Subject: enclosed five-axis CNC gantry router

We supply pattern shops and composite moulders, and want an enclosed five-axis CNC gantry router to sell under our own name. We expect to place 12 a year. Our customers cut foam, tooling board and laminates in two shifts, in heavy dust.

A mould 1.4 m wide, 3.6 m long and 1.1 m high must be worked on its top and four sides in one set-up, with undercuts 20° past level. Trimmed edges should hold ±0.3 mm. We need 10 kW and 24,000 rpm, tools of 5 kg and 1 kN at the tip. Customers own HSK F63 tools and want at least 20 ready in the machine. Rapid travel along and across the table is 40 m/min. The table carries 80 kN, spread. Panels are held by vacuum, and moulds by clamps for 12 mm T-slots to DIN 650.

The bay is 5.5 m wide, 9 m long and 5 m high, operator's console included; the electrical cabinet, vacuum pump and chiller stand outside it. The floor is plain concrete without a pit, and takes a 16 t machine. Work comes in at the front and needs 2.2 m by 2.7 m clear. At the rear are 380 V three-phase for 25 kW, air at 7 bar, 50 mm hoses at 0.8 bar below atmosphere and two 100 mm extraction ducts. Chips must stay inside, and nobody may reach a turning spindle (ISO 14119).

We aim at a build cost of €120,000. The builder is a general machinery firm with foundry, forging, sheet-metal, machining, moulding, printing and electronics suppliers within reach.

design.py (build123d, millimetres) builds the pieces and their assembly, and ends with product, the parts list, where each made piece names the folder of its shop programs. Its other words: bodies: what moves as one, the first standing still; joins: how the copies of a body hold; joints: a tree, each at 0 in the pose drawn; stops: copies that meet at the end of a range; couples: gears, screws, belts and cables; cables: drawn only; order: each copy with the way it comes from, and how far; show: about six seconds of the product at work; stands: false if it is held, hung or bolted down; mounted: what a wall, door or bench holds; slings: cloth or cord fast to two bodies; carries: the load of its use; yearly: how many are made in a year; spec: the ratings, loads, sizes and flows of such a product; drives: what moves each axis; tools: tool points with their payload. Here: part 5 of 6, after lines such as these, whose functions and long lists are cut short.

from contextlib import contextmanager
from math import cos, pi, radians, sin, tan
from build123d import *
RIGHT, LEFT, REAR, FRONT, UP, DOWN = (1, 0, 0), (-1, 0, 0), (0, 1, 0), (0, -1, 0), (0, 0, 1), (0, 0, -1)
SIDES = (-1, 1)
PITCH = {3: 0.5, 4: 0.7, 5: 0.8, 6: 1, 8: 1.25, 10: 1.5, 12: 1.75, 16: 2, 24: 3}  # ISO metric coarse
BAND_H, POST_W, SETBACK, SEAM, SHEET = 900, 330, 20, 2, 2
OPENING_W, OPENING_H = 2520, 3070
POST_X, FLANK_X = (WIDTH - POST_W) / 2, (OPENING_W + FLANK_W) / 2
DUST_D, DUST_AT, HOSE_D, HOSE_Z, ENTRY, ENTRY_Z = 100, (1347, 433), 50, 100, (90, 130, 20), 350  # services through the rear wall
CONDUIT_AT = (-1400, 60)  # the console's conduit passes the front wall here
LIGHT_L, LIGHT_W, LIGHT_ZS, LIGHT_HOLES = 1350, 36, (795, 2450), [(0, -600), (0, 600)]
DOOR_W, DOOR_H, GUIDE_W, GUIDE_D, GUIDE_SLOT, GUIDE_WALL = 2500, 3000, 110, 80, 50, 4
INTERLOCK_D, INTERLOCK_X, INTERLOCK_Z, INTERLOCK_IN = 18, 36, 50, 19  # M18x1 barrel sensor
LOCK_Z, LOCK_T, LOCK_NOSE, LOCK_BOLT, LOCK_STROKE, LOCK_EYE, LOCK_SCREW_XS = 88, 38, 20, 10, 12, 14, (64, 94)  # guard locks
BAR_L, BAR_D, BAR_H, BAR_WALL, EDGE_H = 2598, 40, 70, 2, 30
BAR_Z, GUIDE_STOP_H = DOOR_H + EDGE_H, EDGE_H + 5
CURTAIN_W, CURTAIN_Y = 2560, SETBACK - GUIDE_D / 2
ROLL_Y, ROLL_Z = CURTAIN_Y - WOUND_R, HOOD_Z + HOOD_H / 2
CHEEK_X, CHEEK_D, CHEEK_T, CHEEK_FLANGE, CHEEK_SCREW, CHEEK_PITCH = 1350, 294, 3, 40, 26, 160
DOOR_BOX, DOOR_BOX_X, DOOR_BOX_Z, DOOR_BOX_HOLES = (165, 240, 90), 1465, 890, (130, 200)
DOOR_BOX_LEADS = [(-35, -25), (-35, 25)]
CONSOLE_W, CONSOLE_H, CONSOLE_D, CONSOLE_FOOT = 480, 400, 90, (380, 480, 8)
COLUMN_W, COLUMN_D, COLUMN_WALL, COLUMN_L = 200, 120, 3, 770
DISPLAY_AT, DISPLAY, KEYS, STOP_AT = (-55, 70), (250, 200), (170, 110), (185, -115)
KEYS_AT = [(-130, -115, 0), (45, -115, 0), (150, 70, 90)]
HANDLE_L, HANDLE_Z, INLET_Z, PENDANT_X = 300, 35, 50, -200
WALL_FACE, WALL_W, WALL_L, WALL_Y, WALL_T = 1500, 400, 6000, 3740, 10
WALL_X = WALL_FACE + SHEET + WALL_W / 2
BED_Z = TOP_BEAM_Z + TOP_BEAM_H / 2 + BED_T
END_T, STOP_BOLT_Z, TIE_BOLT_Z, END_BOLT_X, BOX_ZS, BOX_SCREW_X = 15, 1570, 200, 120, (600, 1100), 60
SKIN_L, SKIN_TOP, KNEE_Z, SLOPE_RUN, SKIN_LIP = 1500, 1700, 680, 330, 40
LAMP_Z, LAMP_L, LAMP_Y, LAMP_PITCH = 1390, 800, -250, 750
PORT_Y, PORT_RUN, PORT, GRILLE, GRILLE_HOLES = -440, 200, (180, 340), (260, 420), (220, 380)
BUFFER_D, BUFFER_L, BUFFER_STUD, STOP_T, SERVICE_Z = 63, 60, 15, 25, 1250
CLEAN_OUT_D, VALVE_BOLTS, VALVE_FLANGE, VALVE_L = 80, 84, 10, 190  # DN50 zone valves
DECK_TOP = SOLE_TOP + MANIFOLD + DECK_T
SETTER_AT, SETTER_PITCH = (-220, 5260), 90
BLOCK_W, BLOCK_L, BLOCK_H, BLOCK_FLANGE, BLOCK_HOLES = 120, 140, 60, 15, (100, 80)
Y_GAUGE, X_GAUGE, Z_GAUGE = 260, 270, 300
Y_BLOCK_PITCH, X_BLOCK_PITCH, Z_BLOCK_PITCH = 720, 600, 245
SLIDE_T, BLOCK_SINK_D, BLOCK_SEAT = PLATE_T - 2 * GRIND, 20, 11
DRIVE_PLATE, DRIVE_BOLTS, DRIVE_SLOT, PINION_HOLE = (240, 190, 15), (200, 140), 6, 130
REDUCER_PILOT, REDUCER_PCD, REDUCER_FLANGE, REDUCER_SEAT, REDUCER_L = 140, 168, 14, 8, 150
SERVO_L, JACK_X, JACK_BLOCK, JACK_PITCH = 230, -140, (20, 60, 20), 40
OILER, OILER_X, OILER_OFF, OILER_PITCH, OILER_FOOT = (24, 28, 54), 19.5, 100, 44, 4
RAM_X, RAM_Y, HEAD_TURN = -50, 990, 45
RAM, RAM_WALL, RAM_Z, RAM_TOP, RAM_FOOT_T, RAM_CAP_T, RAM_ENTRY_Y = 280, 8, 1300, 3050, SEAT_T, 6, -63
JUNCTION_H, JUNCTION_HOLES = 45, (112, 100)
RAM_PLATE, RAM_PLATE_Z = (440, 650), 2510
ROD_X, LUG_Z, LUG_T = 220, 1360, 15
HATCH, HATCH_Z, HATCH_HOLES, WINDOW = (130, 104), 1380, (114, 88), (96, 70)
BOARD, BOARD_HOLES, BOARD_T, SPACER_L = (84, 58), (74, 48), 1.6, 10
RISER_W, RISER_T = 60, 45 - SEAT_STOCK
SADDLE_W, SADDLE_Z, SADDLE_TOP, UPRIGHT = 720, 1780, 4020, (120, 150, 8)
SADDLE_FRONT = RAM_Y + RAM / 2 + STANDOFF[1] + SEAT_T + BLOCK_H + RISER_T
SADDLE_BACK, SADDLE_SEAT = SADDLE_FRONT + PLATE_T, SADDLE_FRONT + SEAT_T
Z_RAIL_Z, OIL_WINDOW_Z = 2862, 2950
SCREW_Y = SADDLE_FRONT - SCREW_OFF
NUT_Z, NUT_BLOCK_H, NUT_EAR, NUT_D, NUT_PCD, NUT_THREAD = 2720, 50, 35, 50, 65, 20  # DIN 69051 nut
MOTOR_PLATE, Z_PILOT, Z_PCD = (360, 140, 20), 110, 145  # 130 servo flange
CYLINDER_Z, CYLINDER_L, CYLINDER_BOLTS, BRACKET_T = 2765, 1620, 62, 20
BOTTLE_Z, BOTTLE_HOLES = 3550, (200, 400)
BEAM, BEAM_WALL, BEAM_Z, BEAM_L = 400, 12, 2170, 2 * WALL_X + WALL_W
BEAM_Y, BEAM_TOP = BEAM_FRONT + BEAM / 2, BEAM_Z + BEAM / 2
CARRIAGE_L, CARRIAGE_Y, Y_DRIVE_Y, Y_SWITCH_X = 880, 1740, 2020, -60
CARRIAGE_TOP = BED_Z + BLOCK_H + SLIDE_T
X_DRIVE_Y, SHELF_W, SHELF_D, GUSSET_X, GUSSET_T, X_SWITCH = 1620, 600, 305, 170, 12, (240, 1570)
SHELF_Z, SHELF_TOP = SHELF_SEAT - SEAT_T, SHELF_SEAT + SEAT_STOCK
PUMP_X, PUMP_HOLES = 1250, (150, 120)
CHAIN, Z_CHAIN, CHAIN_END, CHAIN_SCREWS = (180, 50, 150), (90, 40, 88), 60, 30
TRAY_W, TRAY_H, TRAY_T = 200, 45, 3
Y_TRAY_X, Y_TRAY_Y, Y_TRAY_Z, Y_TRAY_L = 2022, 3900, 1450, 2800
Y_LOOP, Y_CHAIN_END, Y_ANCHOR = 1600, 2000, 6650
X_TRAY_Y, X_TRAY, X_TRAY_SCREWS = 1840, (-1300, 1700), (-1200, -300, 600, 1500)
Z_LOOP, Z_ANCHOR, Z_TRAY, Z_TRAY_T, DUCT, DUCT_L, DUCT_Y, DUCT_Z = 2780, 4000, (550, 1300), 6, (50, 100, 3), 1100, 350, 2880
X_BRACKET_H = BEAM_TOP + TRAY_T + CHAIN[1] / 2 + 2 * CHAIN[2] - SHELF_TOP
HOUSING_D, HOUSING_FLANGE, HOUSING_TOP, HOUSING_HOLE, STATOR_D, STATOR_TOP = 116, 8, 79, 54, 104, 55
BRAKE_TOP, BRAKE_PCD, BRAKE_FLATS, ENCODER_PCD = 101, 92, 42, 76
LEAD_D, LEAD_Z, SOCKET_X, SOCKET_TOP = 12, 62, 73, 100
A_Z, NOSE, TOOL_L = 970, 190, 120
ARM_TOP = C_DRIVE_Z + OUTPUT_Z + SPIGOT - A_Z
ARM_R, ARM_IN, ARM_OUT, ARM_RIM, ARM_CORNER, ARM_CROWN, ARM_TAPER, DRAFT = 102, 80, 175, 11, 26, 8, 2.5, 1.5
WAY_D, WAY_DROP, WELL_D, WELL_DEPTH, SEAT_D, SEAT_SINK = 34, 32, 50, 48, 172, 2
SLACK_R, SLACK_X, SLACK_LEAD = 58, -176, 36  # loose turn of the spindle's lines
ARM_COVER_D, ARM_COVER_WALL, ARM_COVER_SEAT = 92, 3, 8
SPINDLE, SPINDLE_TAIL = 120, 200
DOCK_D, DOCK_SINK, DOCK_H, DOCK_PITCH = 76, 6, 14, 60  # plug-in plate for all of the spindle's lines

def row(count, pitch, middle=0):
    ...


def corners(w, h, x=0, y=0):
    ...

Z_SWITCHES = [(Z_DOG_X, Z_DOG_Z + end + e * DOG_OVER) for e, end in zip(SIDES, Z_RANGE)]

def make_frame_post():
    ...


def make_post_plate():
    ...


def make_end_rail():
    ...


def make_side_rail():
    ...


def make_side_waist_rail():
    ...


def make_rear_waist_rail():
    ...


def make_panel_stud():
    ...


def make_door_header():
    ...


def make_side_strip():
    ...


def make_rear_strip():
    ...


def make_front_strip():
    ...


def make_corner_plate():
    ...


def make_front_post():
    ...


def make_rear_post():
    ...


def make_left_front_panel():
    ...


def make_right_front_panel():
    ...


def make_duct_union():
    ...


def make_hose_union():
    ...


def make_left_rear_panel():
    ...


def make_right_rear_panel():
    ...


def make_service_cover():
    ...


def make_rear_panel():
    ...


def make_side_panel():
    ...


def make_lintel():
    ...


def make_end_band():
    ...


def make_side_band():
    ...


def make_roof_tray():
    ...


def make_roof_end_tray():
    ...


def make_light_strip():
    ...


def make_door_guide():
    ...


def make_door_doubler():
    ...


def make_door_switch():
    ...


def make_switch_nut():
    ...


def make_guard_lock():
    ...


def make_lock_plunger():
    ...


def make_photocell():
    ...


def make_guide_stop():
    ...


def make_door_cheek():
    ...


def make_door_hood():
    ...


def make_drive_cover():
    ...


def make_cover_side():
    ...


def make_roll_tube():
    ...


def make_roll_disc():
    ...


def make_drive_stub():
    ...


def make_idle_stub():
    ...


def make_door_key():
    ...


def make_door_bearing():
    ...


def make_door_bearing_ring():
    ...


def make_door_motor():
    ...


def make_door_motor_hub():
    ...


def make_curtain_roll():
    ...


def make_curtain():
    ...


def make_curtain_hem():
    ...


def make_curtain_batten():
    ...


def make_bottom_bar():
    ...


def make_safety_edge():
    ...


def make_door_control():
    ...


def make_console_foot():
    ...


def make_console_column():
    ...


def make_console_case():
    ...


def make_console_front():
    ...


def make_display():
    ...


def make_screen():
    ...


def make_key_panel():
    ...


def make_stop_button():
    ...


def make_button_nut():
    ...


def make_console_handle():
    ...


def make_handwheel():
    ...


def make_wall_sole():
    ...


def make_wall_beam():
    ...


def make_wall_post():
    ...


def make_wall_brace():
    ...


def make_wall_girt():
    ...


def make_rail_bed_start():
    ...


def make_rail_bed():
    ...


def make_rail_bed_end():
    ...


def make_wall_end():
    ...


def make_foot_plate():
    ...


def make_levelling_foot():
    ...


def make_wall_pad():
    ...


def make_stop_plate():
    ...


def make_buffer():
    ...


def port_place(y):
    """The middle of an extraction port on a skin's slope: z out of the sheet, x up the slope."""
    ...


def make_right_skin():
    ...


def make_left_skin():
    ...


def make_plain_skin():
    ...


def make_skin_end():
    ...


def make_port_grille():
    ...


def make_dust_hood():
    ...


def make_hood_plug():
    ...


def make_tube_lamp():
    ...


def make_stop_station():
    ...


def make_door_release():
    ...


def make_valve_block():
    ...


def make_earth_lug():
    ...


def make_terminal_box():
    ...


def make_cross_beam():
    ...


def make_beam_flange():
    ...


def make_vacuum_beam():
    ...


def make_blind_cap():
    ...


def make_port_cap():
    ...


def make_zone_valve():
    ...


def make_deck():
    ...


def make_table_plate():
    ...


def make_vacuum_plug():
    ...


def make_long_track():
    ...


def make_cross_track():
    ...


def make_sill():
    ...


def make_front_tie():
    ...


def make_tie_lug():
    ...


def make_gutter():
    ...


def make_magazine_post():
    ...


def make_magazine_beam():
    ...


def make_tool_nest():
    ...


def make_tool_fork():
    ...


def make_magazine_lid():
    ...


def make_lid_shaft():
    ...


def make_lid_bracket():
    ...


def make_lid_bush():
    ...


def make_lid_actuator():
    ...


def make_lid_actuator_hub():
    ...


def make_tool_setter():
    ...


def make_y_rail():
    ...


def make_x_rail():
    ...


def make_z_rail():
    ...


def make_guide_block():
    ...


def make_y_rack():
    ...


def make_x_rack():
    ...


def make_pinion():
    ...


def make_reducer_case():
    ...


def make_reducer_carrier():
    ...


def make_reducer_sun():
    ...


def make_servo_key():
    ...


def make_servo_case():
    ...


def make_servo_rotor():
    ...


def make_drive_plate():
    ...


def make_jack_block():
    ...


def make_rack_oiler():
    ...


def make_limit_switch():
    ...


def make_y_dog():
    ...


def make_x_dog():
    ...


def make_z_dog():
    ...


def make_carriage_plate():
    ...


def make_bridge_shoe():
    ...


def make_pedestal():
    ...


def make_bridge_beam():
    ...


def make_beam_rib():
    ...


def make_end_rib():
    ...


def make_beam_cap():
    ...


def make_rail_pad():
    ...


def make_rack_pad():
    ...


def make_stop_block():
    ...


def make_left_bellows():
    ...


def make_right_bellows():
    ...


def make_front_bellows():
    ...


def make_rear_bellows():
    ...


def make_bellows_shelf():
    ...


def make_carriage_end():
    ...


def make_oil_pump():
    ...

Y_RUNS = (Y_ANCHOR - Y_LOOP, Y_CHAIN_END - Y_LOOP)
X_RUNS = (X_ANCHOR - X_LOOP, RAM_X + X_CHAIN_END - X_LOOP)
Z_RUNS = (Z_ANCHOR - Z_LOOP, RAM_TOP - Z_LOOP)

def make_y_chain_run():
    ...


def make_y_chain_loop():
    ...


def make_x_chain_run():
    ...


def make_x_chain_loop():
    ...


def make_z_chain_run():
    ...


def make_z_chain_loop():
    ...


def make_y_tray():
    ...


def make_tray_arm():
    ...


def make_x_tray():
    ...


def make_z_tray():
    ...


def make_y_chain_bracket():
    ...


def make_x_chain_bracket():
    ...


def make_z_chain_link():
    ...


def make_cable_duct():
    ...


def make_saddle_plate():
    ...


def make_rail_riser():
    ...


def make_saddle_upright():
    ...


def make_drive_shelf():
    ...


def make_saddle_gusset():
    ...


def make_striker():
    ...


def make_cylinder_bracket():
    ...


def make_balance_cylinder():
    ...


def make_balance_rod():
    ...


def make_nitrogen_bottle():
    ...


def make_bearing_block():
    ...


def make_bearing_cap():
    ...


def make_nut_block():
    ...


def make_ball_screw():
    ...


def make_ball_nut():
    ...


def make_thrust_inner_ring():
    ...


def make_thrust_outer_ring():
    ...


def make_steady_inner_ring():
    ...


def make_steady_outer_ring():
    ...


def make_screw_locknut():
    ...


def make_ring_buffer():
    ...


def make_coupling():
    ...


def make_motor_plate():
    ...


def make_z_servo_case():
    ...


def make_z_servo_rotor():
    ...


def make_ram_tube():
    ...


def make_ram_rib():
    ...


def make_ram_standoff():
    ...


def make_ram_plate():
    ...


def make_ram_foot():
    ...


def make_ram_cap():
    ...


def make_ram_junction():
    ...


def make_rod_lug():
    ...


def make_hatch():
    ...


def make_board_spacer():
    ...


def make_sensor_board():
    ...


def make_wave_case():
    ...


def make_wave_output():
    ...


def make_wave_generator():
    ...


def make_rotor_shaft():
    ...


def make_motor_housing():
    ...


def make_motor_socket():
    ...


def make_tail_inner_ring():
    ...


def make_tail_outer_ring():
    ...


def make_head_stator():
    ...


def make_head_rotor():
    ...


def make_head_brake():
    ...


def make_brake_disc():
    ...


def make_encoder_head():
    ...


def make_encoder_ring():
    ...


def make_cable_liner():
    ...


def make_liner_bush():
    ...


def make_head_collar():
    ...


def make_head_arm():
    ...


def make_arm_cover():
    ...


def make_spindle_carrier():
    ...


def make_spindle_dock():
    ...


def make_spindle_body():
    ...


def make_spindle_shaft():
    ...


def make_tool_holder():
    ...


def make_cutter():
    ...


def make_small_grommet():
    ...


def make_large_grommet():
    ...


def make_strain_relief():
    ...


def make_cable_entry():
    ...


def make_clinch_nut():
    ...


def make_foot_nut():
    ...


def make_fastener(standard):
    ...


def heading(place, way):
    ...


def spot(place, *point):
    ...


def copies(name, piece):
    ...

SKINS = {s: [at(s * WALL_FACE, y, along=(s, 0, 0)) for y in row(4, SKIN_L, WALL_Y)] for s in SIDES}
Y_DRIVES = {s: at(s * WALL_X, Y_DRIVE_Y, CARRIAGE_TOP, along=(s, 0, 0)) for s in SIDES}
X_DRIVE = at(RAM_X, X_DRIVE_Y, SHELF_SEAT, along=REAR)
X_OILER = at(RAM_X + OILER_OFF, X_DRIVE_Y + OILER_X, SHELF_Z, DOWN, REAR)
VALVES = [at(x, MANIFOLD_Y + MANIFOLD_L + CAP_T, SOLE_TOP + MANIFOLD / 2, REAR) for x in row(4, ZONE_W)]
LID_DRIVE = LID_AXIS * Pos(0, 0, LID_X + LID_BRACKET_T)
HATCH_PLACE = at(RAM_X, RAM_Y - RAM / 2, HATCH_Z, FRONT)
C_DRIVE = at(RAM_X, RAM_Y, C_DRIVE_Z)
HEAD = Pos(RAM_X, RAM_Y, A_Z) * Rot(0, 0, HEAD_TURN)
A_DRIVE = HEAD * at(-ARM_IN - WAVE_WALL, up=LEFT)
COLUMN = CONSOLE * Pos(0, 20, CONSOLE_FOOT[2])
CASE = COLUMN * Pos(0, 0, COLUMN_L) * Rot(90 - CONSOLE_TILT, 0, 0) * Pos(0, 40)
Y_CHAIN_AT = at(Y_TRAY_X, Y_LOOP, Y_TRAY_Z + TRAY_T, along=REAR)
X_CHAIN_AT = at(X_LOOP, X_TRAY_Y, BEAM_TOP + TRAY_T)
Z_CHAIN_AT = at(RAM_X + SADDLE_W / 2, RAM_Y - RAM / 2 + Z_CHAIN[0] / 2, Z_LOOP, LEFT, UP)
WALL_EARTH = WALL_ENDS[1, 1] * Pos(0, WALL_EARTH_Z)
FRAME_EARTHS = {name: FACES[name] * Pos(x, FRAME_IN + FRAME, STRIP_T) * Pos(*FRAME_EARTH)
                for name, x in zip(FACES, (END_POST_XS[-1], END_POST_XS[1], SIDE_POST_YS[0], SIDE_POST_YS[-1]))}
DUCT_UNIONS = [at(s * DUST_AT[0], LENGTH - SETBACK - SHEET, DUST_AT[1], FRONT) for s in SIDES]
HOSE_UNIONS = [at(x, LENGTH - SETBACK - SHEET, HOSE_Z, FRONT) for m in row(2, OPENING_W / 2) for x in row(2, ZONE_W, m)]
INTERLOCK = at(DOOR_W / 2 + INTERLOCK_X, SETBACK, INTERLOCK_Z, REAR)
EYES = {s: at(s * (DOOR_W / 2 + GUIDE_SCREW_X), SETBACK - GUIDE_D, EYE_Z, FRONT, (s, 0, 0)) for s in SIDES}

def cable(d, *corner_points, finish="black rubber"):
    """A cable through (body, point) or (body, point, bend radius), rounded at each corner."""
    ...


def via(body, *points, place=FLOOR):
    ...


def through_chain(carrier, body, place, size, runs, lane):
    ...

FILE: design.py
BOX_Y, BOX_TOP, BOX_FOOT = WALL_Y + WALL_L / 2 + END_T + 80, BOX_ZS[1] - 20, BOX_ZS[0] + 20
HOSE_LANES, OIL_LANES = (11, 20, 28, -34), (-46, 34)  # places across the chains; hoses start at the valve block, oil lines at the pump


def to_bridge(lane):
    x, low = Y_TRAY_X + lane, Y_TRAY_Z + TRAY_T + CHAIN[1] / 2
    y, z = (BOX_Y - 50, SERVICE_Z + 37.5) if lane in HOSE_LANES else (BOX_Y, BOX_TOP)
    return (via("frame", (WALL_X + lane, y, z), (WALL_X + lane, y, z + 80), (x, BOX_Y, max(z + 100, low - 170)), (x, BOX_Y, low))
            + through_chain("frame", "bridge", Y_CHAIN_AT, CHAIN, Y_RUNS, -lane) + via("bridge", (x, Y_CHAIN_END + 200, low + 2 * CHAIN[2])))


def to_saddle(lane):
    x, y, low = Y_TRAY_X + lane, X_TRAY_Y - lane, BEAM_TOP + TRAY_T + CHAIN[1] / 2
    if lane in OIL_LANES:
        x, back = X_TRAY[1] + 80 + lane / 4, BEAM_Y + BEAM / 2 + 70 + lane / 4
        feed = via("bridge", (PUMP_X, back, BEAM_Z + 110), (PUMP_X, back, low), (x, back, low), (x, y, low))
    else:
        feed = to_bridge(lane) + via("bridge", (x, Y_CHAIN_END + 200, low + 40), (x, y, low + 40), (X_TRAY[1] + 110, y, low + 40), (X_TRAY[1], y, low))
    return feed + through_chain("bridge", "saddle", X_CHAIN_AT, CHAIN, X_RUNS, -lane)


def up_saddle(lane):
    x, y, _ = spot(Z_CHAIN_AT, 0, 0, -Z_TRAY_T - DUCT[0] / 2)
    z, y = SHELF_TOP + X_BRACKET_H, y + DUCT_Y + lane * 0.85
    return to_saddle(lane) + via("saddle", (x + 90, X_TRAY_Y - lane, z), (x + 90, SADDLE_BACK, z + lane), (x, y, z + lane), (x, y, SADDLE_TOP))


def onto_ram(lane):
    over, head = up_saddle(lane), Z_RUNS[0] + 170
    down, top = spot(Z_CHAIN_AT, head, lane, Z_CHAIN[1] / 2), spot(Z_CHAIN_AT, Z_RUNS[1] + 150, lane, Z_CHAIN[1] / 2 + 2 * Z_CHAIN[2])
    return over + via("saddle", (*over[-1][1][:2], down[2]), down) + through_chain("saddle", "ram", Z_CHAIN_AT, Z_CHAIN, Z_RUNS, lane) + via("ram", top)


def junction_y(lane):
    return spot(Z_CHAIN_AT, 0, lane, 0)[1] + 30


def to_junction(lane):
    """Through all three chains, to a plug or quick coupling on the ram's cap."""
    run = onto_ram(lane)
    return run + via("ram", *[(RAM_X, junction_y(lane), z) for z in (run[-1][1][2], RAM_TOP + RAM_CAP_T + JUNCTION_H)])


def down_ram(lane, x, y, aside=0):
    """The head's own harness hangs free from the junction, and twists with C over the ram's length."""
    return via("ram", *[(RAM_X + aside, junction_y(lane), z) for z in (RAM_TOP + RAM_CAP_T, RAM_TOP - 70)], (RAM_X + x, RAM_Y + y, RAM_TOP - 260))


def into_arm(a, b):
    """Down the hollow C axis and along the neck; a and b are the cable's place in the bundle."""
    return via("arm", (a, b, ARM_TOP + 140), place=HEAD) + [("arm", spot(HEAD, a, b, ARM_TOP - WAY_DROP - a), 38 + a)]


def to_spindle(a, b):
    """A loose turn in the arm leaves 0.88 m free between strain relief and dock: A twists it 135 degrees a metre."""
    r, z, out = SLACK_R - a, ARM_TOP - WAY_DROP - SLACK_R, -ARM_OUT - ARM_COVER_D + 21 + a
    turn = [(SLACK_X + u * r, b - lead * SLACK_LEAD, z + v * r) for u, v, lead in ((-1, 1, 0), (-1, -1, 0), (1, -1, 0.5), (1, 1, 1))] + [(out, b - SLACK_LEAD, z + r)]
    return (into_arm(a, b) + [("arm", spot(HEAD, *p), r) for p in turn] + via("arm", (out, b - SLACK_LEAD, z - SLACK_R), place=HEAD)
            + [("arm", spot(HEAD, out, b, a), 38 - a)] + via("arm", (-150, b, a), place=HEAD) + via("carrier", (-SPINDLE / 2 - DOCK_SINK, b, a), place=HEAD))


def along_floor(k, d, y):
    """From the terminal box's underside, beside the right wall, forward to y."""
    x, lane = WALL_X - 60 + 25 * k, WALL_X + 360 + 14 * k
    return via("frame", (x, BOX_Y, BOX_FOOT), (x, BOX_Y, d / 2), (lane, BOX_Y + 14 * k, d / 2), (lane, y, d / 2))


def lay_cables():
    servo_cable, hose, grey = "#e07b1a rubber", "#2b6fd0 plastic", "#8b8e90 rubber"
    socket = DRIVE_PLATE[2] + REDUCER_L + SERVO_L + 25
    level, behind = BEAM_TOP - 40, BEAM_Y + BEAM / 2 + 10
    for s, lane in ((1, -74), (-1, -58)):
        run = [(Y_TRAY_X + lane, Y_CHAIN_END + 200, level)] + [(WALL_X - 300, Y_CHAIN_END + 200, level), (WALL_X - 650, behind, level), (300 - WALL_X, behind, level)] * (s < 0)
        cable(14, *to_bridge(lane), *via("bridge", *run, (s * WALL_X, Y_DRIVE_Y, level), spot(Y_DRIVES[s], 0, 0, socket)), finish=servo_cable)
    top, y = SHELF_TOP + socket + 120, X_TRAY_Y - 74
    cable(14, *to_saddle(74), *via("saddle", (RAM_X + 480, y, SHELF_TOP + X_BRACKET_H), (RAM_X + 480, y, top), (RAM_X, y + 60, top), (RAM_X, X_DRIVE_Y, top), spot(X_DRIVE, 0, 0, socket)), finish=servo_cable)
    run, top = up_saddle(44), SADDLE_TOP + MOTOR_PLATE[2] + SERVO_L - 20
    cable(12, *run, *via("saddle", (*run[-1][1][:2], top), (RAM_X + 180, SCREW_Y, top), (RAM_X + 45, SCREW_Y, top)), finish=servo_cable)
    for d, lane, a, b, finish in ((12, 0, 0, 0, servo_cable), (8, 11, 0, -10.5, hose), (8, 20, -10.5, 0, hose), (6, 28, 8, 6, "black plastic"), (4, -34, -8.5, -8.5, "black plastic")):
        cable(d, *to_junction(lane), finish=finish)
        cable(d, *down_ram(lane, *heading(HEAD, (a, b, 0))[:2]), *to_spindle(a, b), finish=finish)
    for lane in (-11, -20):
        cable(8, *to_junction(lane), finish=servo_cable)
    for d, aside, a, b, x, z, finish in ((8, 0, 0, 10.5, SOCKET_X, SOCKET_TOP, servo_cable), (5, -20, -8.5, 8.5, 36, BRAKE_TOP + 11, "#2f9a4a rubber")):
        bend = via("arm", (SLACK_X, b, ARM_TOP - WAY_DROP - a), place=HEAD) + via("arm", (x - 8, -170, SOCKET_TOP + 25), (x, 0, SOCKET_TOP + 38), (x, 0, z), place=A_DRIVE)
        cable(d, *down_ram(-11, *heading(HEAD, (a, b, 0))[:2], aside), *into_arm(a, b), *bend, finish=finish)
        cable(d, *down_ram(-20, x, 0, aside), *via("ram", (x, 0, z), place=C_DRIVE), finish=finish)
    for body, place in (("ram", C_DRIVE), ("arm", A_DRIVE)):
        cable(4, *via(body, *[(x, 0, BRAKE_TOP - 10) for x in (SOCKET_X - 11.5, STATOR_D / 2)], place=place))
    pins = -SPACER_L - BOARD_T - 12
    cable(6, *to_junction(-28), finish=grey)
    cable(6, *down_ram(-28, -30, -30), *via("ram", (30, 300, -60), (30, 0, -60), (30, 0, pins), place=HATCH_PLACE), finish=grey)
    cable(6, *via("ram", (-30, 0, pins), (-30, 0, -60), (-30, 620, -60), place=HATCH_PLACE), *via("ram", (8, -6, HATCH_Z + 620 - A_Z), place=HEAD), *to_spindle(8, -6), finish=grey)
    # Limit switches, oil pump and nitrogen
    rear, z = Y_CHAIN_END + 200, CARRIAGE_TOP - SLIDE_T - 6
    x, y = WALL_X + WALL_W / 2 + 15, CARRIAGE_Y + 90
    cable(5, *to_bridge(-46), *via("bridge", (x, rear, CARRIAGE_TOP + 20), (x, rear - 80, z), (x, y, z), (WALL_X + Y_SWITCH_X + 8, y, z), (WALL_X + Y_SWITCH_X + 8, CARRIAGE_Y + 20, z)), finish=grey)
    cable(5, *to_bridge(35), *via("bridge", (Y_TRAY_X + 35, rear, BEAM_Z + 50), (PUMP_X, rear, BEAM_Z + 50), (PUMP_X, behind + 110, BEAM_Z + 50)), finish=grey)
    x, y, z = RAM_X + 400, X_TRAY_Y - 62, SHELF_Z - 6
    cable(4, *to_saddle(62), *via("saddle", (x, y, SHELF_TOP + X_BRACKET_H), (x, y, z), (x, X_SWITCH[1], z), (RAM_X + X_SWITCH[0] + 20, X_SWITCH[1], z)), finish=grey)
    for lane, (u, z) in zip((53, 57), Z_SWITCHES):
        y, s = X_TRAY_Y - lane, 1 if z > OIL_WINDOW_Z else -1
        level = OIL_WINDOW_Z + 140 + 10 * s
        cable(4, *to_saddle(lane), *via("saddle", (x, y, SHELF_TOP + X_BRACKET_H), (x, y, level), (RAM_X + 58, y, level), (RAM_X + 58, SADDLE_FRONT - 6, level), (RAM_X + u, SADDLE_FRONT - 6, z - 20 * s)), finish=grey)
    for s in SIDES:
        top = CYLINDER_Z + CYLINDER_L - 250
        cable(10, *via("saddle", (RAM_X + 8 * s, SADDLE_BACK + 95, BOTTLE_Z + 340), (RAM_X + 8 * s, SADDLE_BACK + 95, top), (RAM_X + s * ROD_X, SADDLE_BACK + 95, top),
                       (RAM_X + s * ROD_X, RAM_Y + 110, top), (RAM_X + s * ROD_X, RAM_Y + 110, CYLINDER_Z + 30), (RAM_X + s * ROD_X, RAM_Y + 30, CYLINDER_Z + 30)))
    # Lamps, stop stations and extraction on each wall
    front, back, lamp_x = WALL_Y - WALL_L / 2 - END_T, WALL_Y + WALL_L / 2 + END_T, WALL_FACE - 18
    for s in SIDES:
        ends = [y + LAMP_Y + e * (LAMP_PITCH / 2 - 15) for y in row(4, SKIN_L, WALL_Y) for e in SIDES]
        x = WALL_X - 140 + 20 * s
        cable(6, *via("frame", (x, BOX_Y, BOX_FOOT), (x, BOX_Y, 3), (s * (lamp_x - 100), back + 150, 3), (s * lamp_x, back + 60, LAMP_Z), (s * lamp_x, ends[-1], LAMP_Z)), finish=grey)
        for a, b in zip(ends[1::2], ends[2::2]):
            cable(6, *via("frame", (s * lamp_x, a, LAMP_Z), (s * lamp_x, b, LAMP_Z)), finish=grey)
        y = front - 300 - 15 * s
        cable(6, *along_floor(1 + (s > 0), 6, y if s > 0 else 1700), *via("frame", *[(-WALL_X - 380, 1700, 3), (-WALL_X - 380, y, 3)] * (s < 0), (s * WALL_X, y, 3), (s * WALL_X, y, 300),
              (s * WALL_X, front - 30, 500), (s * WALL_X, front - 30, BOX_ZS[1] - 37.5)), finish=grey)
        x, end, z = spot(DUCT_UNIONS[s > 0], 0, 0, 40)
        mouths = [y + PORT_Y + e * (PORT[1] / 2 + 45) for y in row(4, SKIN_L, WALL_Y)[:3] for e in SIDES] + [end]
        for a, b in zip(mouths[1::2], mouths[2::2]):
            cable(DUST_D, *via("frame", (x, a, z), (x, b, z)))
        port = SKINS[s][2] * port_place(s * PORT_Y)
        cable(60, *via("frame", (20, 0, SHEET), (200, 0, 70), place=port), *via("frame", (-45, s * PORT_Y, KNEE_Z + 330), place=SKINS[s][2]))  # suction hose for sweeping up
    cable(6, *via("frame", (WALL_X - 90, BOX_Y, BOX_FOOT), (WALL_X - 90, BOX_Y, 3), (-WALL_X, back + 30, 3), (-WALL_X, back + 30, BOX_ZS[1] - 37.5)), finish=grey)
    x, y = SETTER_AT
    cable(5, *along_floor(0, 5, 5900), *via("frame", (x + 120, 5900, 2.5), (x + 120, y + 110, 2.5), (x + 120, y + 110, DECK_TOP + 30), (x, y + 110, DECK_TOP + 30), (x, y + 30, DECK_TOP + 30)), finish=grey)
    # Door, light strips and console
    (x, low), (_, high) = ((DOOR_BOX_X + u, DOOR_BOX_Z + v) for u, v in DOOR_BOX_LEADS)
    cable(5, *along_floor(-1, 5, 350), *via("frame", (0, INTERLOCK_Z - 2.5, 330), (0, INTERLOCK_Z - 2.5, 200), (0, 0, 120), (0, 0, 40), place=INTERLOCK), finish=grey)
    cable(6, *via("frame", (WALL_X, front - 30, BOX_ZS[1] + 37.5), (WALL_X, front - 30, SERVICE_Z - 37.5)), finish=grey)
    cable(10, *along_floor(3, 10, 390), *via("frame", (x, 390, 5), (x, 280, 5), (x, 280, low), (x, SETBACK - 7, low)))
    cable(10, *via("frame", (x, SETBACK - 7, high), (x, 130, high), (x, 130, OPENING_H + 110), (-CHEEK_X - 60, 130, OPENING_H + 110), (-CHEEK_X - 60, 130, DOOR_H), (-CHEEK_X - 60, ROLL_Y + 57, DOOR_H)))
    for s, z in zip(SIDES, (high, low)):
        lead = via("frame", (0, 0, 0), (0, 0, -180), place=EYES[s])
        u, y, _ = lead[-1][1]
        cable(3, *lead, *via("frame", *[(u, y, OPENING_H + 90), (x - 20, y, OPENING_H + 90)] * (s < 0), (x - 20, y, z), (x - 6.6, 60, z), (x - 6.6, SETBACK - 7, z)), finish=grey)
        run = along_floor(7, 5, 320) if s > 0 else along_floor(8, 5, 1660) + via("frame", (u, 1660, 2.5))
        cable(5, *run, *via("frame", (u, 320, 2.5), (u, 130, LOCK_Z + 60), (u, 45, LOCK_Z + 60), (u, 45, LOCK_Z + 18)), finish=grey)
    for s in SIDES:
        x, (low, high) = s * POST_X, LIGHT_ZS
        run = along_floor(4 + (s > 0), 4, 420 if s > 0 else 1730) + via("frame", *[(-WALL_X - 400, 1730, 2), (-WALL_X - 400, 420, 2)] * (s < 0))
        cable(4, *run, *via("frame", (s * 2180, 220, 40), (x, 150, 60), (x, 60, low - 3), (x, -7, low - 3)), finish=grey)
        cable(4, *via("frame", (x, -7, low + 3), (x, 30, low + 3), (x, 30, high), (x, -7, high)), finish=grey)
    coils = [(-1060 + (135 - k) * cos(radians(90 - 45 * k)), -230 - 19 * k + 210 * sin(radians(90 - 45 * k)), 9 + k) for k in range(2, 22)]
    x, z = CONDUIT_AT
    wall = [(-1210, 1780, 8), (-1210, 480, 8), (x, 330, z), (x, -125, z), (-1200, -110, 9), (-1000, -110, 9)]
    inlet = via("frame", (COLUMN_W / 2 + 110, 0, INLET_Z), (0, 0, INLET_Z), (0, 0, COLUMN_L - 40), place=COLUMN)
    back_box = CONSOLE_D + 2 * SHEET - 35
    cable(16, *along_floor(6, 16, 1780), *via("frame", *wall, *coils), *inlet, *via("frame", (-20, 10, back_box), place=CASE), finish="#c9c8c0 rubber")
    for x, y, z in [(x, y, back_box) for x, y, _ in KEYS_AT] + [(x, STOP_AT[1], back_box - 5) for x in row(2, 12, STOP_AT[0])]:
        u, v = DISPLAY_AT[0] + x / 3, DISPLAY_AT[1]
        cable(3, *via("frame", (u, v, back_box), (u, v, 25), (x, y, 25), (x, y, z), place=CASE), finish=grey)
    x, y = -CONSOLE_W / 2 - 20, -CONSOLE_H / 2 - 150
    cable(6, *via("frame", (x, -85, HANDLE_Z), (x - 20, y, HANDLE_Z), (PENDANT_X, y, HANDLE_Z), (PENDANT_X, 70, HANDLE_Z), (-120, 70, HANDLE_Z - 5), (-120, 70, back_box), place=CASE))
    cable(3, *via("frame", (0, CURTAIN_Y + 3, ROLL_Z)), *via("door", (0, CURTAIN_Y + 3, BAR_Z + BAR_H)), finish="#d9a21e plastic")

def lay_supplies():
    """Table vacuum, air for the magazine's lid, earth wires, and the leads of the valves and of the nitrogen's pressure switch."""
    grey, earth, floor = "#8b8e90 rubber", "#9cb82b rubber", HOSE_D / 2 + 12 - HOSE_Z
    for k, (valve, place) in enumerate(zip(VALVES, HOSE_UNIONS)):
        cable(HOSE_D + 10, *via("frame", (0, 0, VALVE_L), (0, 0, VALVE_L + 200), place=valve), *via("frame", (0, floor, 750), (0, floor, 450), (0, 0, 200), (0, 0, 40), place=place))
        (u, v, z), x, y = spot(valve, 25, -75, 110), WALL_X - 185 + 8 * k, BOX_Y - 20 + 8 * k
        cable(5, *via("frame", (x, y, BOX_FOOT), (x, y, 2.5), (1200, y, 2.5), (u + 70, v + 60, 2.5), (u + 70, v, z), (u, v, z)), finish=grey)
    for s in SIDES:
        (u, v, z), y, level = spot(LID_DRIVE, 40, 0, 45 + 20 * s), BOX_Y - 60 + 5 * s, SERVICE_Z + 20 * s
        cable(6, *via("frame", (WALL_X - 47.5, y, level), (WALL_FACE - 60, y, level), (WALL_FACE - 60, y, 9), (u, y, 9), (u, v + 130, 9), (u, v + 130, z), (u, v, z)), finish="black plastic")
    (u, v, z), x, y = spot(LID_DRIVE, 40, -25, 45), WALL_X - 150, BOX_Y - 40
    cable(4, *via("frame", (x, y, BOX_FOOT), (x, y, 9), (u, y, 9), (u, v + 130, 9), (u, v + 130, z), (u, v, z)), finish=grey)
    corner = spot(WALL_EARTH, 0, 90, 3.5)
    cable(6, *via("frame", (WALL_X, BOX_Y - 40, BOX_FOOT), (WALL_X, BOX_Y - 40, corner[2] + 45), corner, spot(WALL_EARTH, 0, 26, 3.5)), finish=earth)
    for x, (name, place) in zip(row(4, 110, WALL_X), FRAME_EARTHS.items()):
        run = along_floor(-2, 6, 620) if name == "front" else via("frame", (x, BOX_Y + 50, BOX_FOOT), (x, BOX_Y + 50, 9))
        cable(6, *run, *via("frame", (0, 150, 3.5), (0, 26, 3.5), place=place), finish=earth)
    cable(5, *via("frame", (WALL_X - 100, BOX_Y - 40, BOX_TOP), (WALL_X - 100, BOX_Y - 40, SERVICE_Z), (WALL_X - 47.5, BOX_Y - 40, SERVICE_Z)), finish=grey)
    x, y, z = RAM_X + 400, X_TRAY_Y + 39, BOTTLE_Z + 320
    cable(4, *to_saddle(-39), *via("saddle", (x, y, SHELF_TOP + X_BRACKET_H), (x, y, z), (RAM_X + 90, SADDLE_BACK + 95, z), (RAM_X + 18, SADDLE_BACK + 95, z)), finish=grey)


def lay_oil_lines():
    """Single-line lubrication: the line runs on from block to block and to the racks' oilers, and each has its metering tee."""
    def line(*points):
        cable(4, *points, finish="#d8c98a plastic")

    end, gap = Y_BLOCK_PITCH / 2 - BLOCK_L / 2, 12
    for s in SIDES:
        under, rail_x = Pos(s * WALL_X, CARRIAGE_Y, BED_Z + BLOCK_H - gap), s * Y_GAUGE / 2
        x, y, z = s * (WALL_W / 2 + 10), BEAM_Y + BEAM / 2 + 10, BEAM_Z - 150
        line(*via("bridge", (PUMP_X + 20 * s, y, BEAM_Z - 110), (PUMP_X + 20 * s, y, z), (s * WALL_X + x, y, z)),
             *via("bridge", (x, y - CARRIAGE_Y, 0), (rail_x + 20 * s, y - CARRIAGE_Y, 0), (rail_x + 20 * s, end, 0), place=under))
        line(*via("bridge", *[(e * (rail_x - 20 * s), v - end, 0) for e, v in ((1, 0), (1, 50), (-1, 50), (-1, 0))], place=under))
        for e in SIDES:
            line(*via("bridge", (e * rail_x, end, 0), (e * rail_x, -end, 0), place=under))
        y = Y_DRIVE_Y - OILER_OFF - CARRIAGE_Y
        line(*via("bridge", (rail_x - 20 * s, end, 0), (rail_x - 20 * s, y, 0), (s * (OILER_X + OILER[0] / 2), y, 0), place=under))
    behind, end, inner = Pos(RAM_X, SADDLE_SEAT + gap, BEAM_Z), X_BLOCK_PITCH / 2 - BLOCK_L / 2, X_GAUGE / 2 - 20
    x, y, z = RAM_X + 420, X_TRAY_Y - OIL_LANES[0], SHELF_Z - 14
    line(*to_saddle(OIL_LANES[0]), *via("saddle", (x, y, SHELF_TOP + X_BRACKET_H), (x, y, z), (x, SADDLE_SEAT + gap, z)),
         *via("saddle", (X_BLOCK_PITCH / 2, 0, z - BEAM_Z), (X_BLOCK_PITCH / 2, 0, (X_GAUGE + BLOCK_W) / 2), place=behind))
    line(*via("saddle", (end + 30, 0, (X_GAUGE + BLOCK_W) / 2), (end + 30, 0, z - BEAM_Z), (OILER_OFF, 0, z - BEAM_Z), place=behind), *via("saddle", (-OILER[0] / 2, 0, 14), place=X_OILER))
    line(*via("saddle", (end, 0, inner), (30, 0, inner), (30, 0, -inner), (end, 0, -inner), place=behind))
    for z in row(2, X_GAUGE):
        line(*via("saddle", (end, 0, z), (-end, 0, z), place=behind))
    behind, x = Pos(RAM_X, SADDLE_FRONT - RISER_T - BLOCK_H + gap, RAM_PLATE_Z), Z_GAUGE / 2
    run, top, side = onto_ram(OIL_LANES[1]), Z_BLOCK_PITCH + BLOCK_L / 2, -170
    line(*run, *via("ram", (x, side, run[-1][1][2] - RAM_PLATE_Z), (x, side, top + 50), (x, 0, top + 50), (x, 0, top), place=behind))
    line(*via("ram", (x - 20, 0, top), (x - 20, 0, top + 35), (x - 20, -45, top + 35), (-x, -45, top + 35), (-x, 0, top + 35), (-x, 0, top), place=behind))
    for u, z in corners(Z_GAUGE, Z_BLOCK_PITCH):
        line(*via("ram", *[(u, 0, v) for v in row(2, Z_BLOCK_PITCH - BLOCK_L, z)], place=behind))
    line(*via("ram", *[(u, 28, NUT_Z + 7 - RAM_PLATE_Z) for u in (41 - x, -39)], place=behind))


lay_cables()
lay_supplies()
lay_oil_lines()


if __name__ == "__main__":
    assembly = Compound(children=[
        *copies("Cross beam", make_cross_beam()),  # Cross beam
        *copies("Beam flange", make_beam_flange()),  # Beam flange
        *copies("Foot plate", make_foot_plate()),  # Foot plate
        *copies("Vacuum beam", make_vacuum_beam()),  # Vacuum beam
        *copies("Blind cap", make_blind_cap()),  # Blind cap
        *copies("Port cap", make_port_cap()),  # Port cap
        *copies("Deck", make_deck()),  # Deck
        *copies("Magazine post", make_magazine_post()),  # Magazine post
        *copies("Magazine beam", make_magazine_beam()),  # Magazine beam
        *copies("Zone valve", make_zone_valve()),  # Zone valve
        *copies("Cap screw M8x20", make_fastener("ISO4762 M8x20")),  # Cap screw M8x20
        *copies("Levelling foot", make_levelling_foot()),  # Levelling foot
        *copies("Foot nut", make_foot_nut()),  # Foot nut
        *copies("Wall sole", make_wall_sole()),  # Wall sole
        *copies("Wall pad", make_wall_pad()),  # Wall pad
        *copies("Wall post", make_wall_post()),  # Wall post
        *copies("Wall brace", make_wall_brace()),  # Wall brace
        *copies("Wall beam", make_wall_beam()),  # Wall beam
        *copies("Wall girt", make_wall_girt()),  # Wall girt
        *copies("Rail bed start", make_rail_bed_start()),  # Rail bed start
        *copies("Rail bed", make_rail_bed()),  # Rail bed
        *copies("Rail bed end", make_rail_bed_end()),  # Rail bed end
        *copies("Wall end", make_wall_end()),  # Wall end
        *copies("Cap screw M16x40", make_fastener("ISO4762 M16x40")),  # Cap screw M16x40
        *copies("Front tie", make_front_tie()),  # Front tie
        *copies("Tie lug", make_tie_lug()),  # Tie lug
        *copies("Cap screw M12x30", make_fastener("ISO4762 M12x30")),  # Cap screw M12x30
        *copies("Y rail", make_y_rail()),  # Y rail
        *copies("Cap screw M12x35", make_fastener("ISO4762 M12x35")),  # Cap screw M12x35
        *copies("Y rack", make_y_rack()),  # Y rack
        *copies("Cap screw M8x35", make_fastener("ISO4762 M8x35")),  # Cap screw M8x35
        *copies("Dowel 8x40", make_fastener("ISO2338 8x40")),  # Dowel 8x40
        *copies("Y dog", make_y_dog()),  # Y dog
        *copies("Cap screw M6x30", make_fastener("ISO4762 M6x30")),  # Cap screw M6x30
        *copies("Table plate", make_table_plate()),  # Table plate
        *copies("Washer M8", make_fastener("ISO7089 M8")),  # Washer M8
        *copies("Vacuum plug", make_vacuum_plug()),  # Vacuum plug
        *copies("Long track", make_long_track()),  # Long track
        *copies("Cross track", make_cross_track()),  # Cross track
        *copies("Countersunk screw M6x25", make_fastener("ISO10642 M6x25")),  # Countersunk screw M6x25
        *copies("Tool setter", make_tool_setter()),  # Tool setter
        *copies("Cap screw M6x20", make_fastener("ISO4762 M6x20")),  # Cap screw M6x20
        *copies("Gutter", make_gutter()),  # Gutter
        *copies("Flange screw M6x10", make_fastener("ISO7380-2 M6x10")),  # Flange screw M6x10
        *copies("Sill", make_sill()),  # Sill
        *copies("Tool nest", make_tool_nest()),  # Tool nest
        *copies("Washer M6", make_fastener("ISO7089 M6")),  # Washer M6
        *copies("Cap screw M6x25", make_fastener("ISO4762 M6x25")),  # Cap screw M6x25
        *copies("Tool fork", make_tool_fork()),  # Tool fork
        *copies("Cap screw M8x25", make_fastener("ISO4762 M8x25")),  # Cap screw M8x25
        *copies("Tool holder", make_tool_holder()),  # Tool holder
        *copies("Cutter", make_cutter()),  # Cutter
        *copies("Lid bracket", make_lid_bracket()),  # Lid bracket
        *copies("Button screw M8x16", make_fastener("ISO7380 M8x16")),  # Button screw M8x16
        *copies("Lid bush", make_lid_bush()),  # Lid bush
        *copies("Lid shaft", make_lid_shaft()),  # Lid shaft
        *copies("Magazine lid", make_magazine_lid()),  # Magazine lid
        *copies("Lid actuator", make_lid_actuator()),  # Lid actuator
        *copies("Lid actuator hub", make_lid_actuator_hub()),  # Lid actuator hub
        *copies("Cap screw M6x16", make_fastener("ISO4762 M6x16")),  # Cap screw M6x16
        *copies("Dowel 6x30", make_fastener("ISO2338 6x30")),  # Dowel 6x30
        *copies("Left skin", make_left_skin()),  # Left skin
        *copies("Skin end", make_skin_end()),  # Skin end
        *copies("Dust hood", make_dust_hood()),  # Dust hood
        *copies("Port grille", make_port_grille()),  # Port grille
        *copies("Button screw M6x16", make_fastener("ISO7380 M6x16")),  # Button screw M6x16
        *copies("Hood plug", make_hood_plug()),  # Hood plug
        *copies("Plain skin", make_plain_skin()),  # Plain skin
        *copies("Tube lamp", make_tube_lamp()),  # Tube lamp
        *copies("Right skin", make_right_skin()),  # Right skin
        *copies("Guide block", make_guide_block()),  # Guide block
        *copies("Carriage plate", make_carriage_plate()),  # Carriage plate
        *copies("Rack oiler", make_rack_oiler()),  # Rack oiler
        *copies("Cap screw M5x12", make_fastener("ISO4762 M5x12")),  # Cap screw M5x12
        *copies("Cap screw M12x25", make_fastener("ISO4762 M12x25")),  # Cap screw M12x25
        *copies("Limit switch", make_limit_switch()),  # Limit switch
        *copies("Cap screw M4x20", make_fastener("ISO4762 M4x20")),  # Cap screw M4x20
        *copies("Bridge beam", make_bridge_beam()),  # Bridge beam
        *copies("Beam rib", make_beam_rib()),  # Beam rib
        *copies("End rib", make_end_rib()),  # End rib
        *copies("Rail pad", make_rail_pad()),  # Rail pad
        *copies("Rack pad", make_rack_pad()),  # Rack pad
        *copies("Pedestal", make_pedestal()),  # Pedestal
        *copies("Bridge shoe", make_bridge_shoe()),  # Bridge shoe
        *copies("X rail", make_x_rail()),  # X rail
        *copies("X rack", make_x_rack()),  # X rack
        *copies("X dog", make_x_dog()),  # X dog
        *copies("Cap screw M6x55", make_fastener("ISO4762 M6x55")),  # Cap screw M6x55
        *copies("Saddle plate", make_saddle_plate()),  # Saddle plate
        *copies("Rail riser", make_rail_riser()),  # Rail riser
        *copies("Saddle upright", make_saddle_upright()),  # Saddle upright
        *copies("Cylinder bracket", make_cylinder_bracket()),  # Cylinder bracket
        *copies("Drive shelf", make_drive_shelf()),  # Drive shelf
        *copies("Saddle gusset", make_saddle_gusset()),  # Saddle gusset
        *copies("Striker", make_striker()),  # Striker
        *copies("Z tray", make_z_tray()),  # Z tray
        *copies("Cable duct", make_cable_duct()),  # Cable duct
        *copies("Z rail", make_z_rail()),  # Z rail
        *copies("Ram tube", make_ram_tube()),  # Ram tube
        *copies("Ram rib", make_ram_rib()),  # Ram rib
        *copies("Ram foot", make_ram_foot()),  # Ram foot
        *copies("Ram cap", make_ram_cap()),  # Ram cap
        *copies("Ram standoff", make_ram_standoff()),  # Ram standoff
        *copies("Ram plate", make_ram_plate()),  # Ram plate
        *copies("Rod lug", make_rod_lug()),  # Rod lug
        *copies("Ram junction", make_ram_junction()),  # Ram junction
        *copies("Button screw M6x10", make_fastener("ISO7380 M6x10")),  # Button screw M6x10
        *copies("Z dog", make_z_dog()),  # Z dog
        *copies("Cap screw M6x70", make_fastener("ISO4762 M6x70")),  # Cap screw M6x70
        *copies("Nut block", make_nut_block()),  # Nut block
        *copies("Cap screw M12x55", make_fastener("ISO4762 M12x55")),  # Cap screw M12x55
        *copies("Bearing block", make_bearing_block()),  # Bearing block
        *copies("Ring buffer", make_ring_buffer()),  # Ring buffer
        *copies("Cap screw M12x40", make_fastener("ISO4762 M12x40")),  # Cap screw M12x40
        *copies("Ball screw", make_ball_screw()),  # Ball screw
        *copies("Ball nut", make_ball_nut()),  # Ball nut
        *copies("Cap screw M8x30", make_fastener("ISO4762 M8x30")),  # Cap screw M8x30
        *copies("Steady inner ring", make_steady_inner_ring()),  # Steady inner ring
        *copies("Steady outer ring", make_steady_outer_ring()),  # Steady outer ring
        *copies("Thrust inner ring", make_thrust_inner_ring()),  # Thrust inner ring
        *copies("Thrust outer ring", make_thrust_outer_ring()),  # Thrust outer ring
        *copies("Bearing cap", make_bearing_cap()),  # Bearing cap
        *copies("Screw locknut", make_screw_locknut()),  # Screw locknut
        *copies("Coupling", make_coupling()),  # Coupling
        *copies("Motor plate", make_motor_plate()),  # Motor plate
        *copies("Cap screw M10x35", make_fastener("ISO4762 M10x35")),  # Cap screw M10x35
        *copies("Z servo case", make_z_servo_case()),  # Z servo case
        *copies("Z servo rotor", make_z_servo_rotor()),  # Z servo rotor
        *copies("Balance cylinder", make_balance_cylinder()),  # Balance cylinder
        *copies("Balance rod", make_balance_rod()),  # Balance rod
        *copies("Cap screw M12x50", make_fastener("ISO4762 M12x50")),  # Cap screw M12x50
        *copies("Lock nut M12", make_fastener("ISO7040 M12")),  # Lock nut M12
        *copies("Jack block", make_jack_block()),  # Jack block
        *copies("Thin nut M8", make_fastener("ISO4035 M8")),  # Thin nut M8
        *copies("Hex bolt M8x40", make_fastener("ISO4017 M8x40")),  # Hex bolt M8x40
        *copies("Drive plate", make_drive_plate()),  # Drive plate
        *copies("Reducer case", make_reducer_case()),  # Reducer case
        *copies("Reducer carrier", make_reducer_carrier()),  # Reducer carrier
        *copies("Reducer sun", make_reducer_sun()),  # Reducer sun
        *copies("Pinion", make_pinion()),  # Pinion
        *copies("Washer M12", make_fastener("ISO7089 M12")),  # Washer M12
        *copies("Servo case", make_servo_case()),  # Servo case
        *copies("Servo rotor", make_servo_rotor()),  # Servo rotor
        *copies("Servo key", make_servo_key()),  # Servo key
        *copies("Nitrogen bottle", make_nitrogen_bottle()),  # Nitrogen bottle
        *copies("Z chain run", make_z_chain_run()),  # Z chain run
        *copies("Z chain loop", make_z_chain_loop()),  # Z chain loop
        *copies("Z chain link", make_z_chain_link()),  # Z chain link
        *copies("Dowel 12x40", make_fastener("ISO2338 12x40")),  # Dowel 12x40
        *copies("Stop plate", make_stop_plate()),  # Stop plate
        *copies("Bellows shelf", make_bellows_shelf()),  # Bellows shelf
        *copies("Buffer", make_buffer()),  # Buffer
        *copies("Carriage end", make_carriage_end()),  # Carriage end
        *copies("Button screw M6x12", make_fastener("ISO7380 M6x12")),  # Button screw M6x12
        *copies("Front bellows", make_front_bellows()),  # Front bellows
        *copies("Rear bellows", make_rear_bellows()),  # Rear bellows
        *copies("Stop block", make_stop_block()),  # Stop block
        *copies("Cap screw M12x80", make_fastener("ISO4762 M12x80")),  # Cap screw M12x80
        *copies("Beam cap", make_beam_cap()),  # Beam cap
        *copies("Left bellows", make_left_bellows()),  # Left bellows
        *copies("Right bellows", make_right_bellows()),  # Right bellows
        *copies("Oil pump", make_oil_pump()),  # Oil pump
        *copies("Tray arm", make_tray_arm()),  # Tray arm
        *copies("Y tray", make_y_tray()),  # Y tray
        *copies("X tray", make_x_tray()),  # X tray
        *copies("Y chain run", make_y_chain_run()),  # Y chain run
        *copies("Y chain loop", make_y_chain_loop()),  # Y chain loop
        *copies("Lock nut M6", make_fastener("ISO7040 M6")),  # Lock nut M6
        *copies("X chain run", make_x_chain_run()),  # X chain run
        *copies("X chain loop", make_x_chain_loop()),  # X chain loop
        *copies("Y chain bracket", make_y_chain_bracket()),  # Y chain bracket
        *copies("X chain bracket", make_x_chain_bracket()),  # X chain bracket
        *copies("Stop station", make_stop_station()),  # Stop station
        *copies("Door release", make_door_release()),  # Door release
        *copies("Valve block", make_valve_block()),  # Valve block
        *copies("Earth lug", make_earth_lug()),  # Earth lug
        *copies("Terminal box", make_terminal_box()),  # Terminal box
        *copies("Head collar", make_head_collar()),  # Head collar
        *copies("Wave case", make_wave_case()),  # Wave case
        *copies("Wave output", make_wave_output()),  # Wave output
        *copies("Wave generator", make_wave_generator()),  # Wave generator
        *copies("Rotor shaft", make_rotor_shaft()),  # Rotor shaft
        *copies("Cap screw M3x10", make_fastener("ISO4762 M3x10")),  # Cap screw M3x10
        *copies("Head rotor", make_head_rotor()),  # Head rotor
        *copies("Tail inner ring", make_tail_inner_ring()),  # Tail inner ring
        *copies("Tail outer ring", make_tail_outer_ring()),  # Tail outer ring
        *copies("Motor housing", make_motor_housing()),  # Motor housing
        *copies("Head stator", make_head_stator()),  # Head stator
        *copies("Motor socket", make_motor_socket()),  # Motor socket
        *copies("Head brake", make_head_brake()),  # Head brake
        *copies("Brake disc", make_brake_disc()),  # Brake disc
        *copies("Cap screw M4x30", make_fastener("ISO4762 M4x30")),  # Cap screw M4x30
        *copies("Encoder ring", make_encoder_ring()),  # Encoder ring
        *copies("Set screw M3x8", make_fastener("ISO4026 M3x8")),  # Set screw M3x8
        *copies("Encoder head", make_encoder_head()),  # Encoder head
        *copies("Cable liner", make_cable_liner()),  # Cable liner
        *copies("Liner bush", make_liner_bush()),  # Liner bush
        *copies("Cap screw M6x40", make_fastener("ISO4762 M6x40")),  # Cap screw M6x40
        *copies("Cap screw M10x50", make_fastener("ISO4762 M10x50")),  # Cap screw M10x50
        *copies("Head arm", make_head_arm()),  # Head arm
        *copies("Strain relief", make_strain_relief()),  # Strain relief
        *copies("Cap screw M6x60", make_fastener("ISO4762 M6x60")),  # Cap screw M6x60
        *copies("Arm cover", make_arm_cover()),  # Arm cover
        *copies("Cap screw M4x16", make_fastener("ISO4762 M4x16")),  # Cap screw M4x16
        *copies("Spindle carrier", make_spindle_carrier()),  # Spindle carrier
        *copies("Spindle dock", make_spindle_dock()),  # Spindle dock
        *copies("Cap screw M4x12", make_fastener("ISO4762 M4x12")),  # Cap screw M4x12
        *copies("Spindle body", make_spindle_body()),  # Spindle body
        *copies("Spindle shaft", make_spindle_shaft()),  # Spindle shaft
        *copies("Hatch", make_hatch()),  # Hatch
        *copies("Board spacer", make_board_spacer()),  # Board spacer
        *copies("Cap screw M3x6", make_fastener("ISO4762 M3x6")),  # Cap screw M3x6
        *copies("Sensor board", make_sensor_board()),  # Sensor board
        *copies("Button screw M4x8", make_fastener("ISO7380 M4x8")),  # Button screw M4x8
        *copies("Post plate", make_post_plate()),  # Post plate
        *copies("Frame post", make_frame_post()),  # Frame post
        *copies("End rail", make_end_rail()),  # End rail
        *copies("Front strip", make_front_strip()),  # Front strip
        *copies("Door header", make_door_header()),  # Door header
        *copies("Rear strip", make_rear_strip()),  # Rear strip
        *copies("Rear waist rail", make_rear_waist_rail()),  # Rear waist rail
        *copies("Panel stud", make_panel_stud()),  # Panel stud
        *copies("Side strip", make_side_strip()),  # Side strip
        *copies("Side rail", make_side_rail()),  # Side rail
        *copies("Side waist rail", make_side_waist_rail()),  # Side waist rail
        *copies("Corner plate", make_corner_plate()),  # Corner plate
        *copies("Left front panel", make_left_front_panel()),  # Left front panel
        *copies("Door doubler", make_door_doubler()),  # Door doubler
        *copies("Large grommet", make_large_grommet()),  # Large grommet
        *copies("Right front panel", make_right_front_panel()),  # Right front panel
        *copies("Left rear panel", make_left_rear_panel()),  # Left rear panel
        *copies("Right rear panel", make_right_rear_panel()),  # Right rear panel
        *copies("Lintel", make_lintel()),  # Lintel
        *copies("Front post", make_front_post()),  # Front post
        *copies("Rear panel", make_rear_panel()),  # Rear panel
        *copies("Rear post", make_rear_post()),  # Rear post
        *copies("Side panel", make_side_panel()),  # Side panel
        *copies("End band", make_end_band()),  # End band
        *copies("Side band", make_side_band()),  # Side band
        *copies("Roof end tray", make_roof_end_tray()),  # Roof end tray
        *copies("Roof tray", make_roof_tray()),  # Roof tray
        *copies("Clinch nut", make_clinch_nut()),  # Clinch nut
        *copies("Service cover", make_service_cover()),  # Service cover
        *copies("Button screw M5x8", make_fastener("ISO7380 M5x8")),  # Button screw M5x8
        *copies("Duct union", make_duct_union()),  # Duct union
        *copies("Hose union", make_hose_union()),  # Hose union
        *copies("Cable entry", make_cable_entry()),  # Cable entry
        *copies("Small grommet", make_small_grommet()),  # Small grommet
        *copies("Light strip", make_light_strip()),  # Light strip
        *copies("Button screw M4x10", make_fastener("ISO7380 M4x10")),  # Button screw M4x10
        *copies("Door guide", make_door_guide()),  # Door guide
        *copies("Guide stop", make_guide_stop()),  # Guide stop
        *copies("Door switch", make_door_switch()),  # Door switch
        *copies("Switch nut", make_switch_nut()),  # Switch nut
        *copies("Guard lock", make_guard_lock()),  # Guard lock
        *copies("Lock plunger", make_lock_plunger()),  # Lock plunger
        *copies("Cap screw M6x50", make_fastener("ISO4762 M6x50")),  # Cap screw M6x50
        *copies("Photocell", make_photocell()),  # Photocell
        *copies("Safety edge", make_safety_edge()),  # Safety edge
        *copies("Bottom bar", make_bottom_bar()),  # Bottom bar
        *copies("Curtain hem", make_curtain_hem()),  # Curtain hem
        *copies("Curtain batten", make_curtain_batten()),  # Curtain batten
        *copies("Cap screw M6x80", make_fastener("ISO4762 M6x80")),  # Cap screw M6x80
        *copies("Curtain", make_curtain()),  # Curtain
        *copies("Roll tube", make_roll_tube()),  # Roll tube
        *copies("Roll disc", make_roll_disc()),  # Roll disc
        *copies("Drive stub", make_drive_stub()),  # Drive stub
        *copies("Idle stub", make_idle_stub()),  # Idle stub
        *copies("Curtain roll", make_curtain_roll()),  # Curtain roll
        *copies("Door key", make_door_key()),  # Door key
        *copies("Door cheek", make_door_cheek()),  # Door cheek
        *copies("Door motor", make_door_motor()),  # Door motor
        *copies("Door motor hub", make_door_motor_hub()),  # Door motor hub
        *copies("Button screw M10x16", make_fastener("ISO7380 M10x16")),  # Button screw M10x16
        *copies("Door bearing", make_door_bearing()),  # Door bearing
        *copies("Door bearing ring", make_door_bearing_ring()),  # Door bearing ring
        *copies("Button screw M10x35", make_fastener("ISO7380 M10x35")),  # Button screw M10x35
        *copies("Lock nut M10", make_fastener("ISO7040 M10")),  # Lock nut M10
        *copies("Button screw M5x20", make_fastener("ISO7380 M5x20")),  # Button screw M5x20
        *copies("Door hood", make_door_hood()),  # Door hood
        *copies("Drive cover", make_drive_cover()),  # Drive cover
        *copies("Cover side", make_cover_side()),  # Cover side
        *copies("Door control", make_door_control()),  # Door control
        *copies("Console foot", make_console_foot()),  # Console foot
        *copies("Console column", make_console_column()),  # Console column
        *copies("Console case", make_console_case()),  # Console case
        *copies("Console handle", make_console_handle()),  # Console handle
        *copies("Console front", make_console_front()),  # Console front
        *copies("Display", make_display()),  # Display
        *copies("Screen", make_screen()),  # Screen
        *copies("Key panel", make_key_panel()),  # Key panel
        *copies("Stop button", make_stop_button()),  # Stop button
        *copies("Button nut", make_button_nut()),  # Button nut
        *copies("Handwheel", make_handwheel()),  # Handwheel
    ])


def made(material, finish, *names):
    return {name: {"folder": name.lower().replace(" ", "_"), "material": material, "finish": finish} for name in names}


def bought(name, material, finish, grams=None, threads=(), **more):
    return {"bought": name, "material": material, "finish": finish, **({"grams": grams} if grams else {}), **({"threads": list(threads)} if threads else {}), **more}


def tapped(d, depth, mouths, face=UP, male=False, pitch=None):
    return [{"male": male, "d": d, "pitch": pitch or PITCH[d], "from": list(m), "to": list(Vector(m) - Vector(face) * depth)} for m in mouths]


STEEL, SHEET_STEEL, HARD, ALLOY, PROFILE = "mild steel S235", "steel DC01", "bearing steel 100Cr6", "aluminium 6061-T6", "aluminium 6063-T6"
GREEN, GREY, DARK, LIGHT_GREY, WHITE, BLACK = "#12a03a paint", "#4f5254 paint", "#3c3f41 paint", "#a4a7a8 paint", "#dcdcdf paint", "#17181a paint"
GUIDE = "profile rail guide size 45 with flanged ball blocks tapped M12, wipers and oil metering tees, HGW45CA"
RACK_SET = "helical rack and pinion set, module 3, 20 teeth, hardened and ground"
REDUCER = "flange-output planetary reducer size 140, 10:1, 600 N m peak, taper rollers for 16 kN at 50 mm from the flange, keyed for a 35 mm shaft"
SERVO = "AC servo motor 400 V 3 kW, 19.1 N m, 3000 rpm at most, 180 flange, absolute encoder"
Z_SERVO = "AC servo motor 400 V 1.8 kW, 11.5 N m, 130 flange, absolute encoder, 24 V holding brake"
BALL_SCREW = "ball screw 32 x 10 with DIN 69051 flange nut, ends machined"
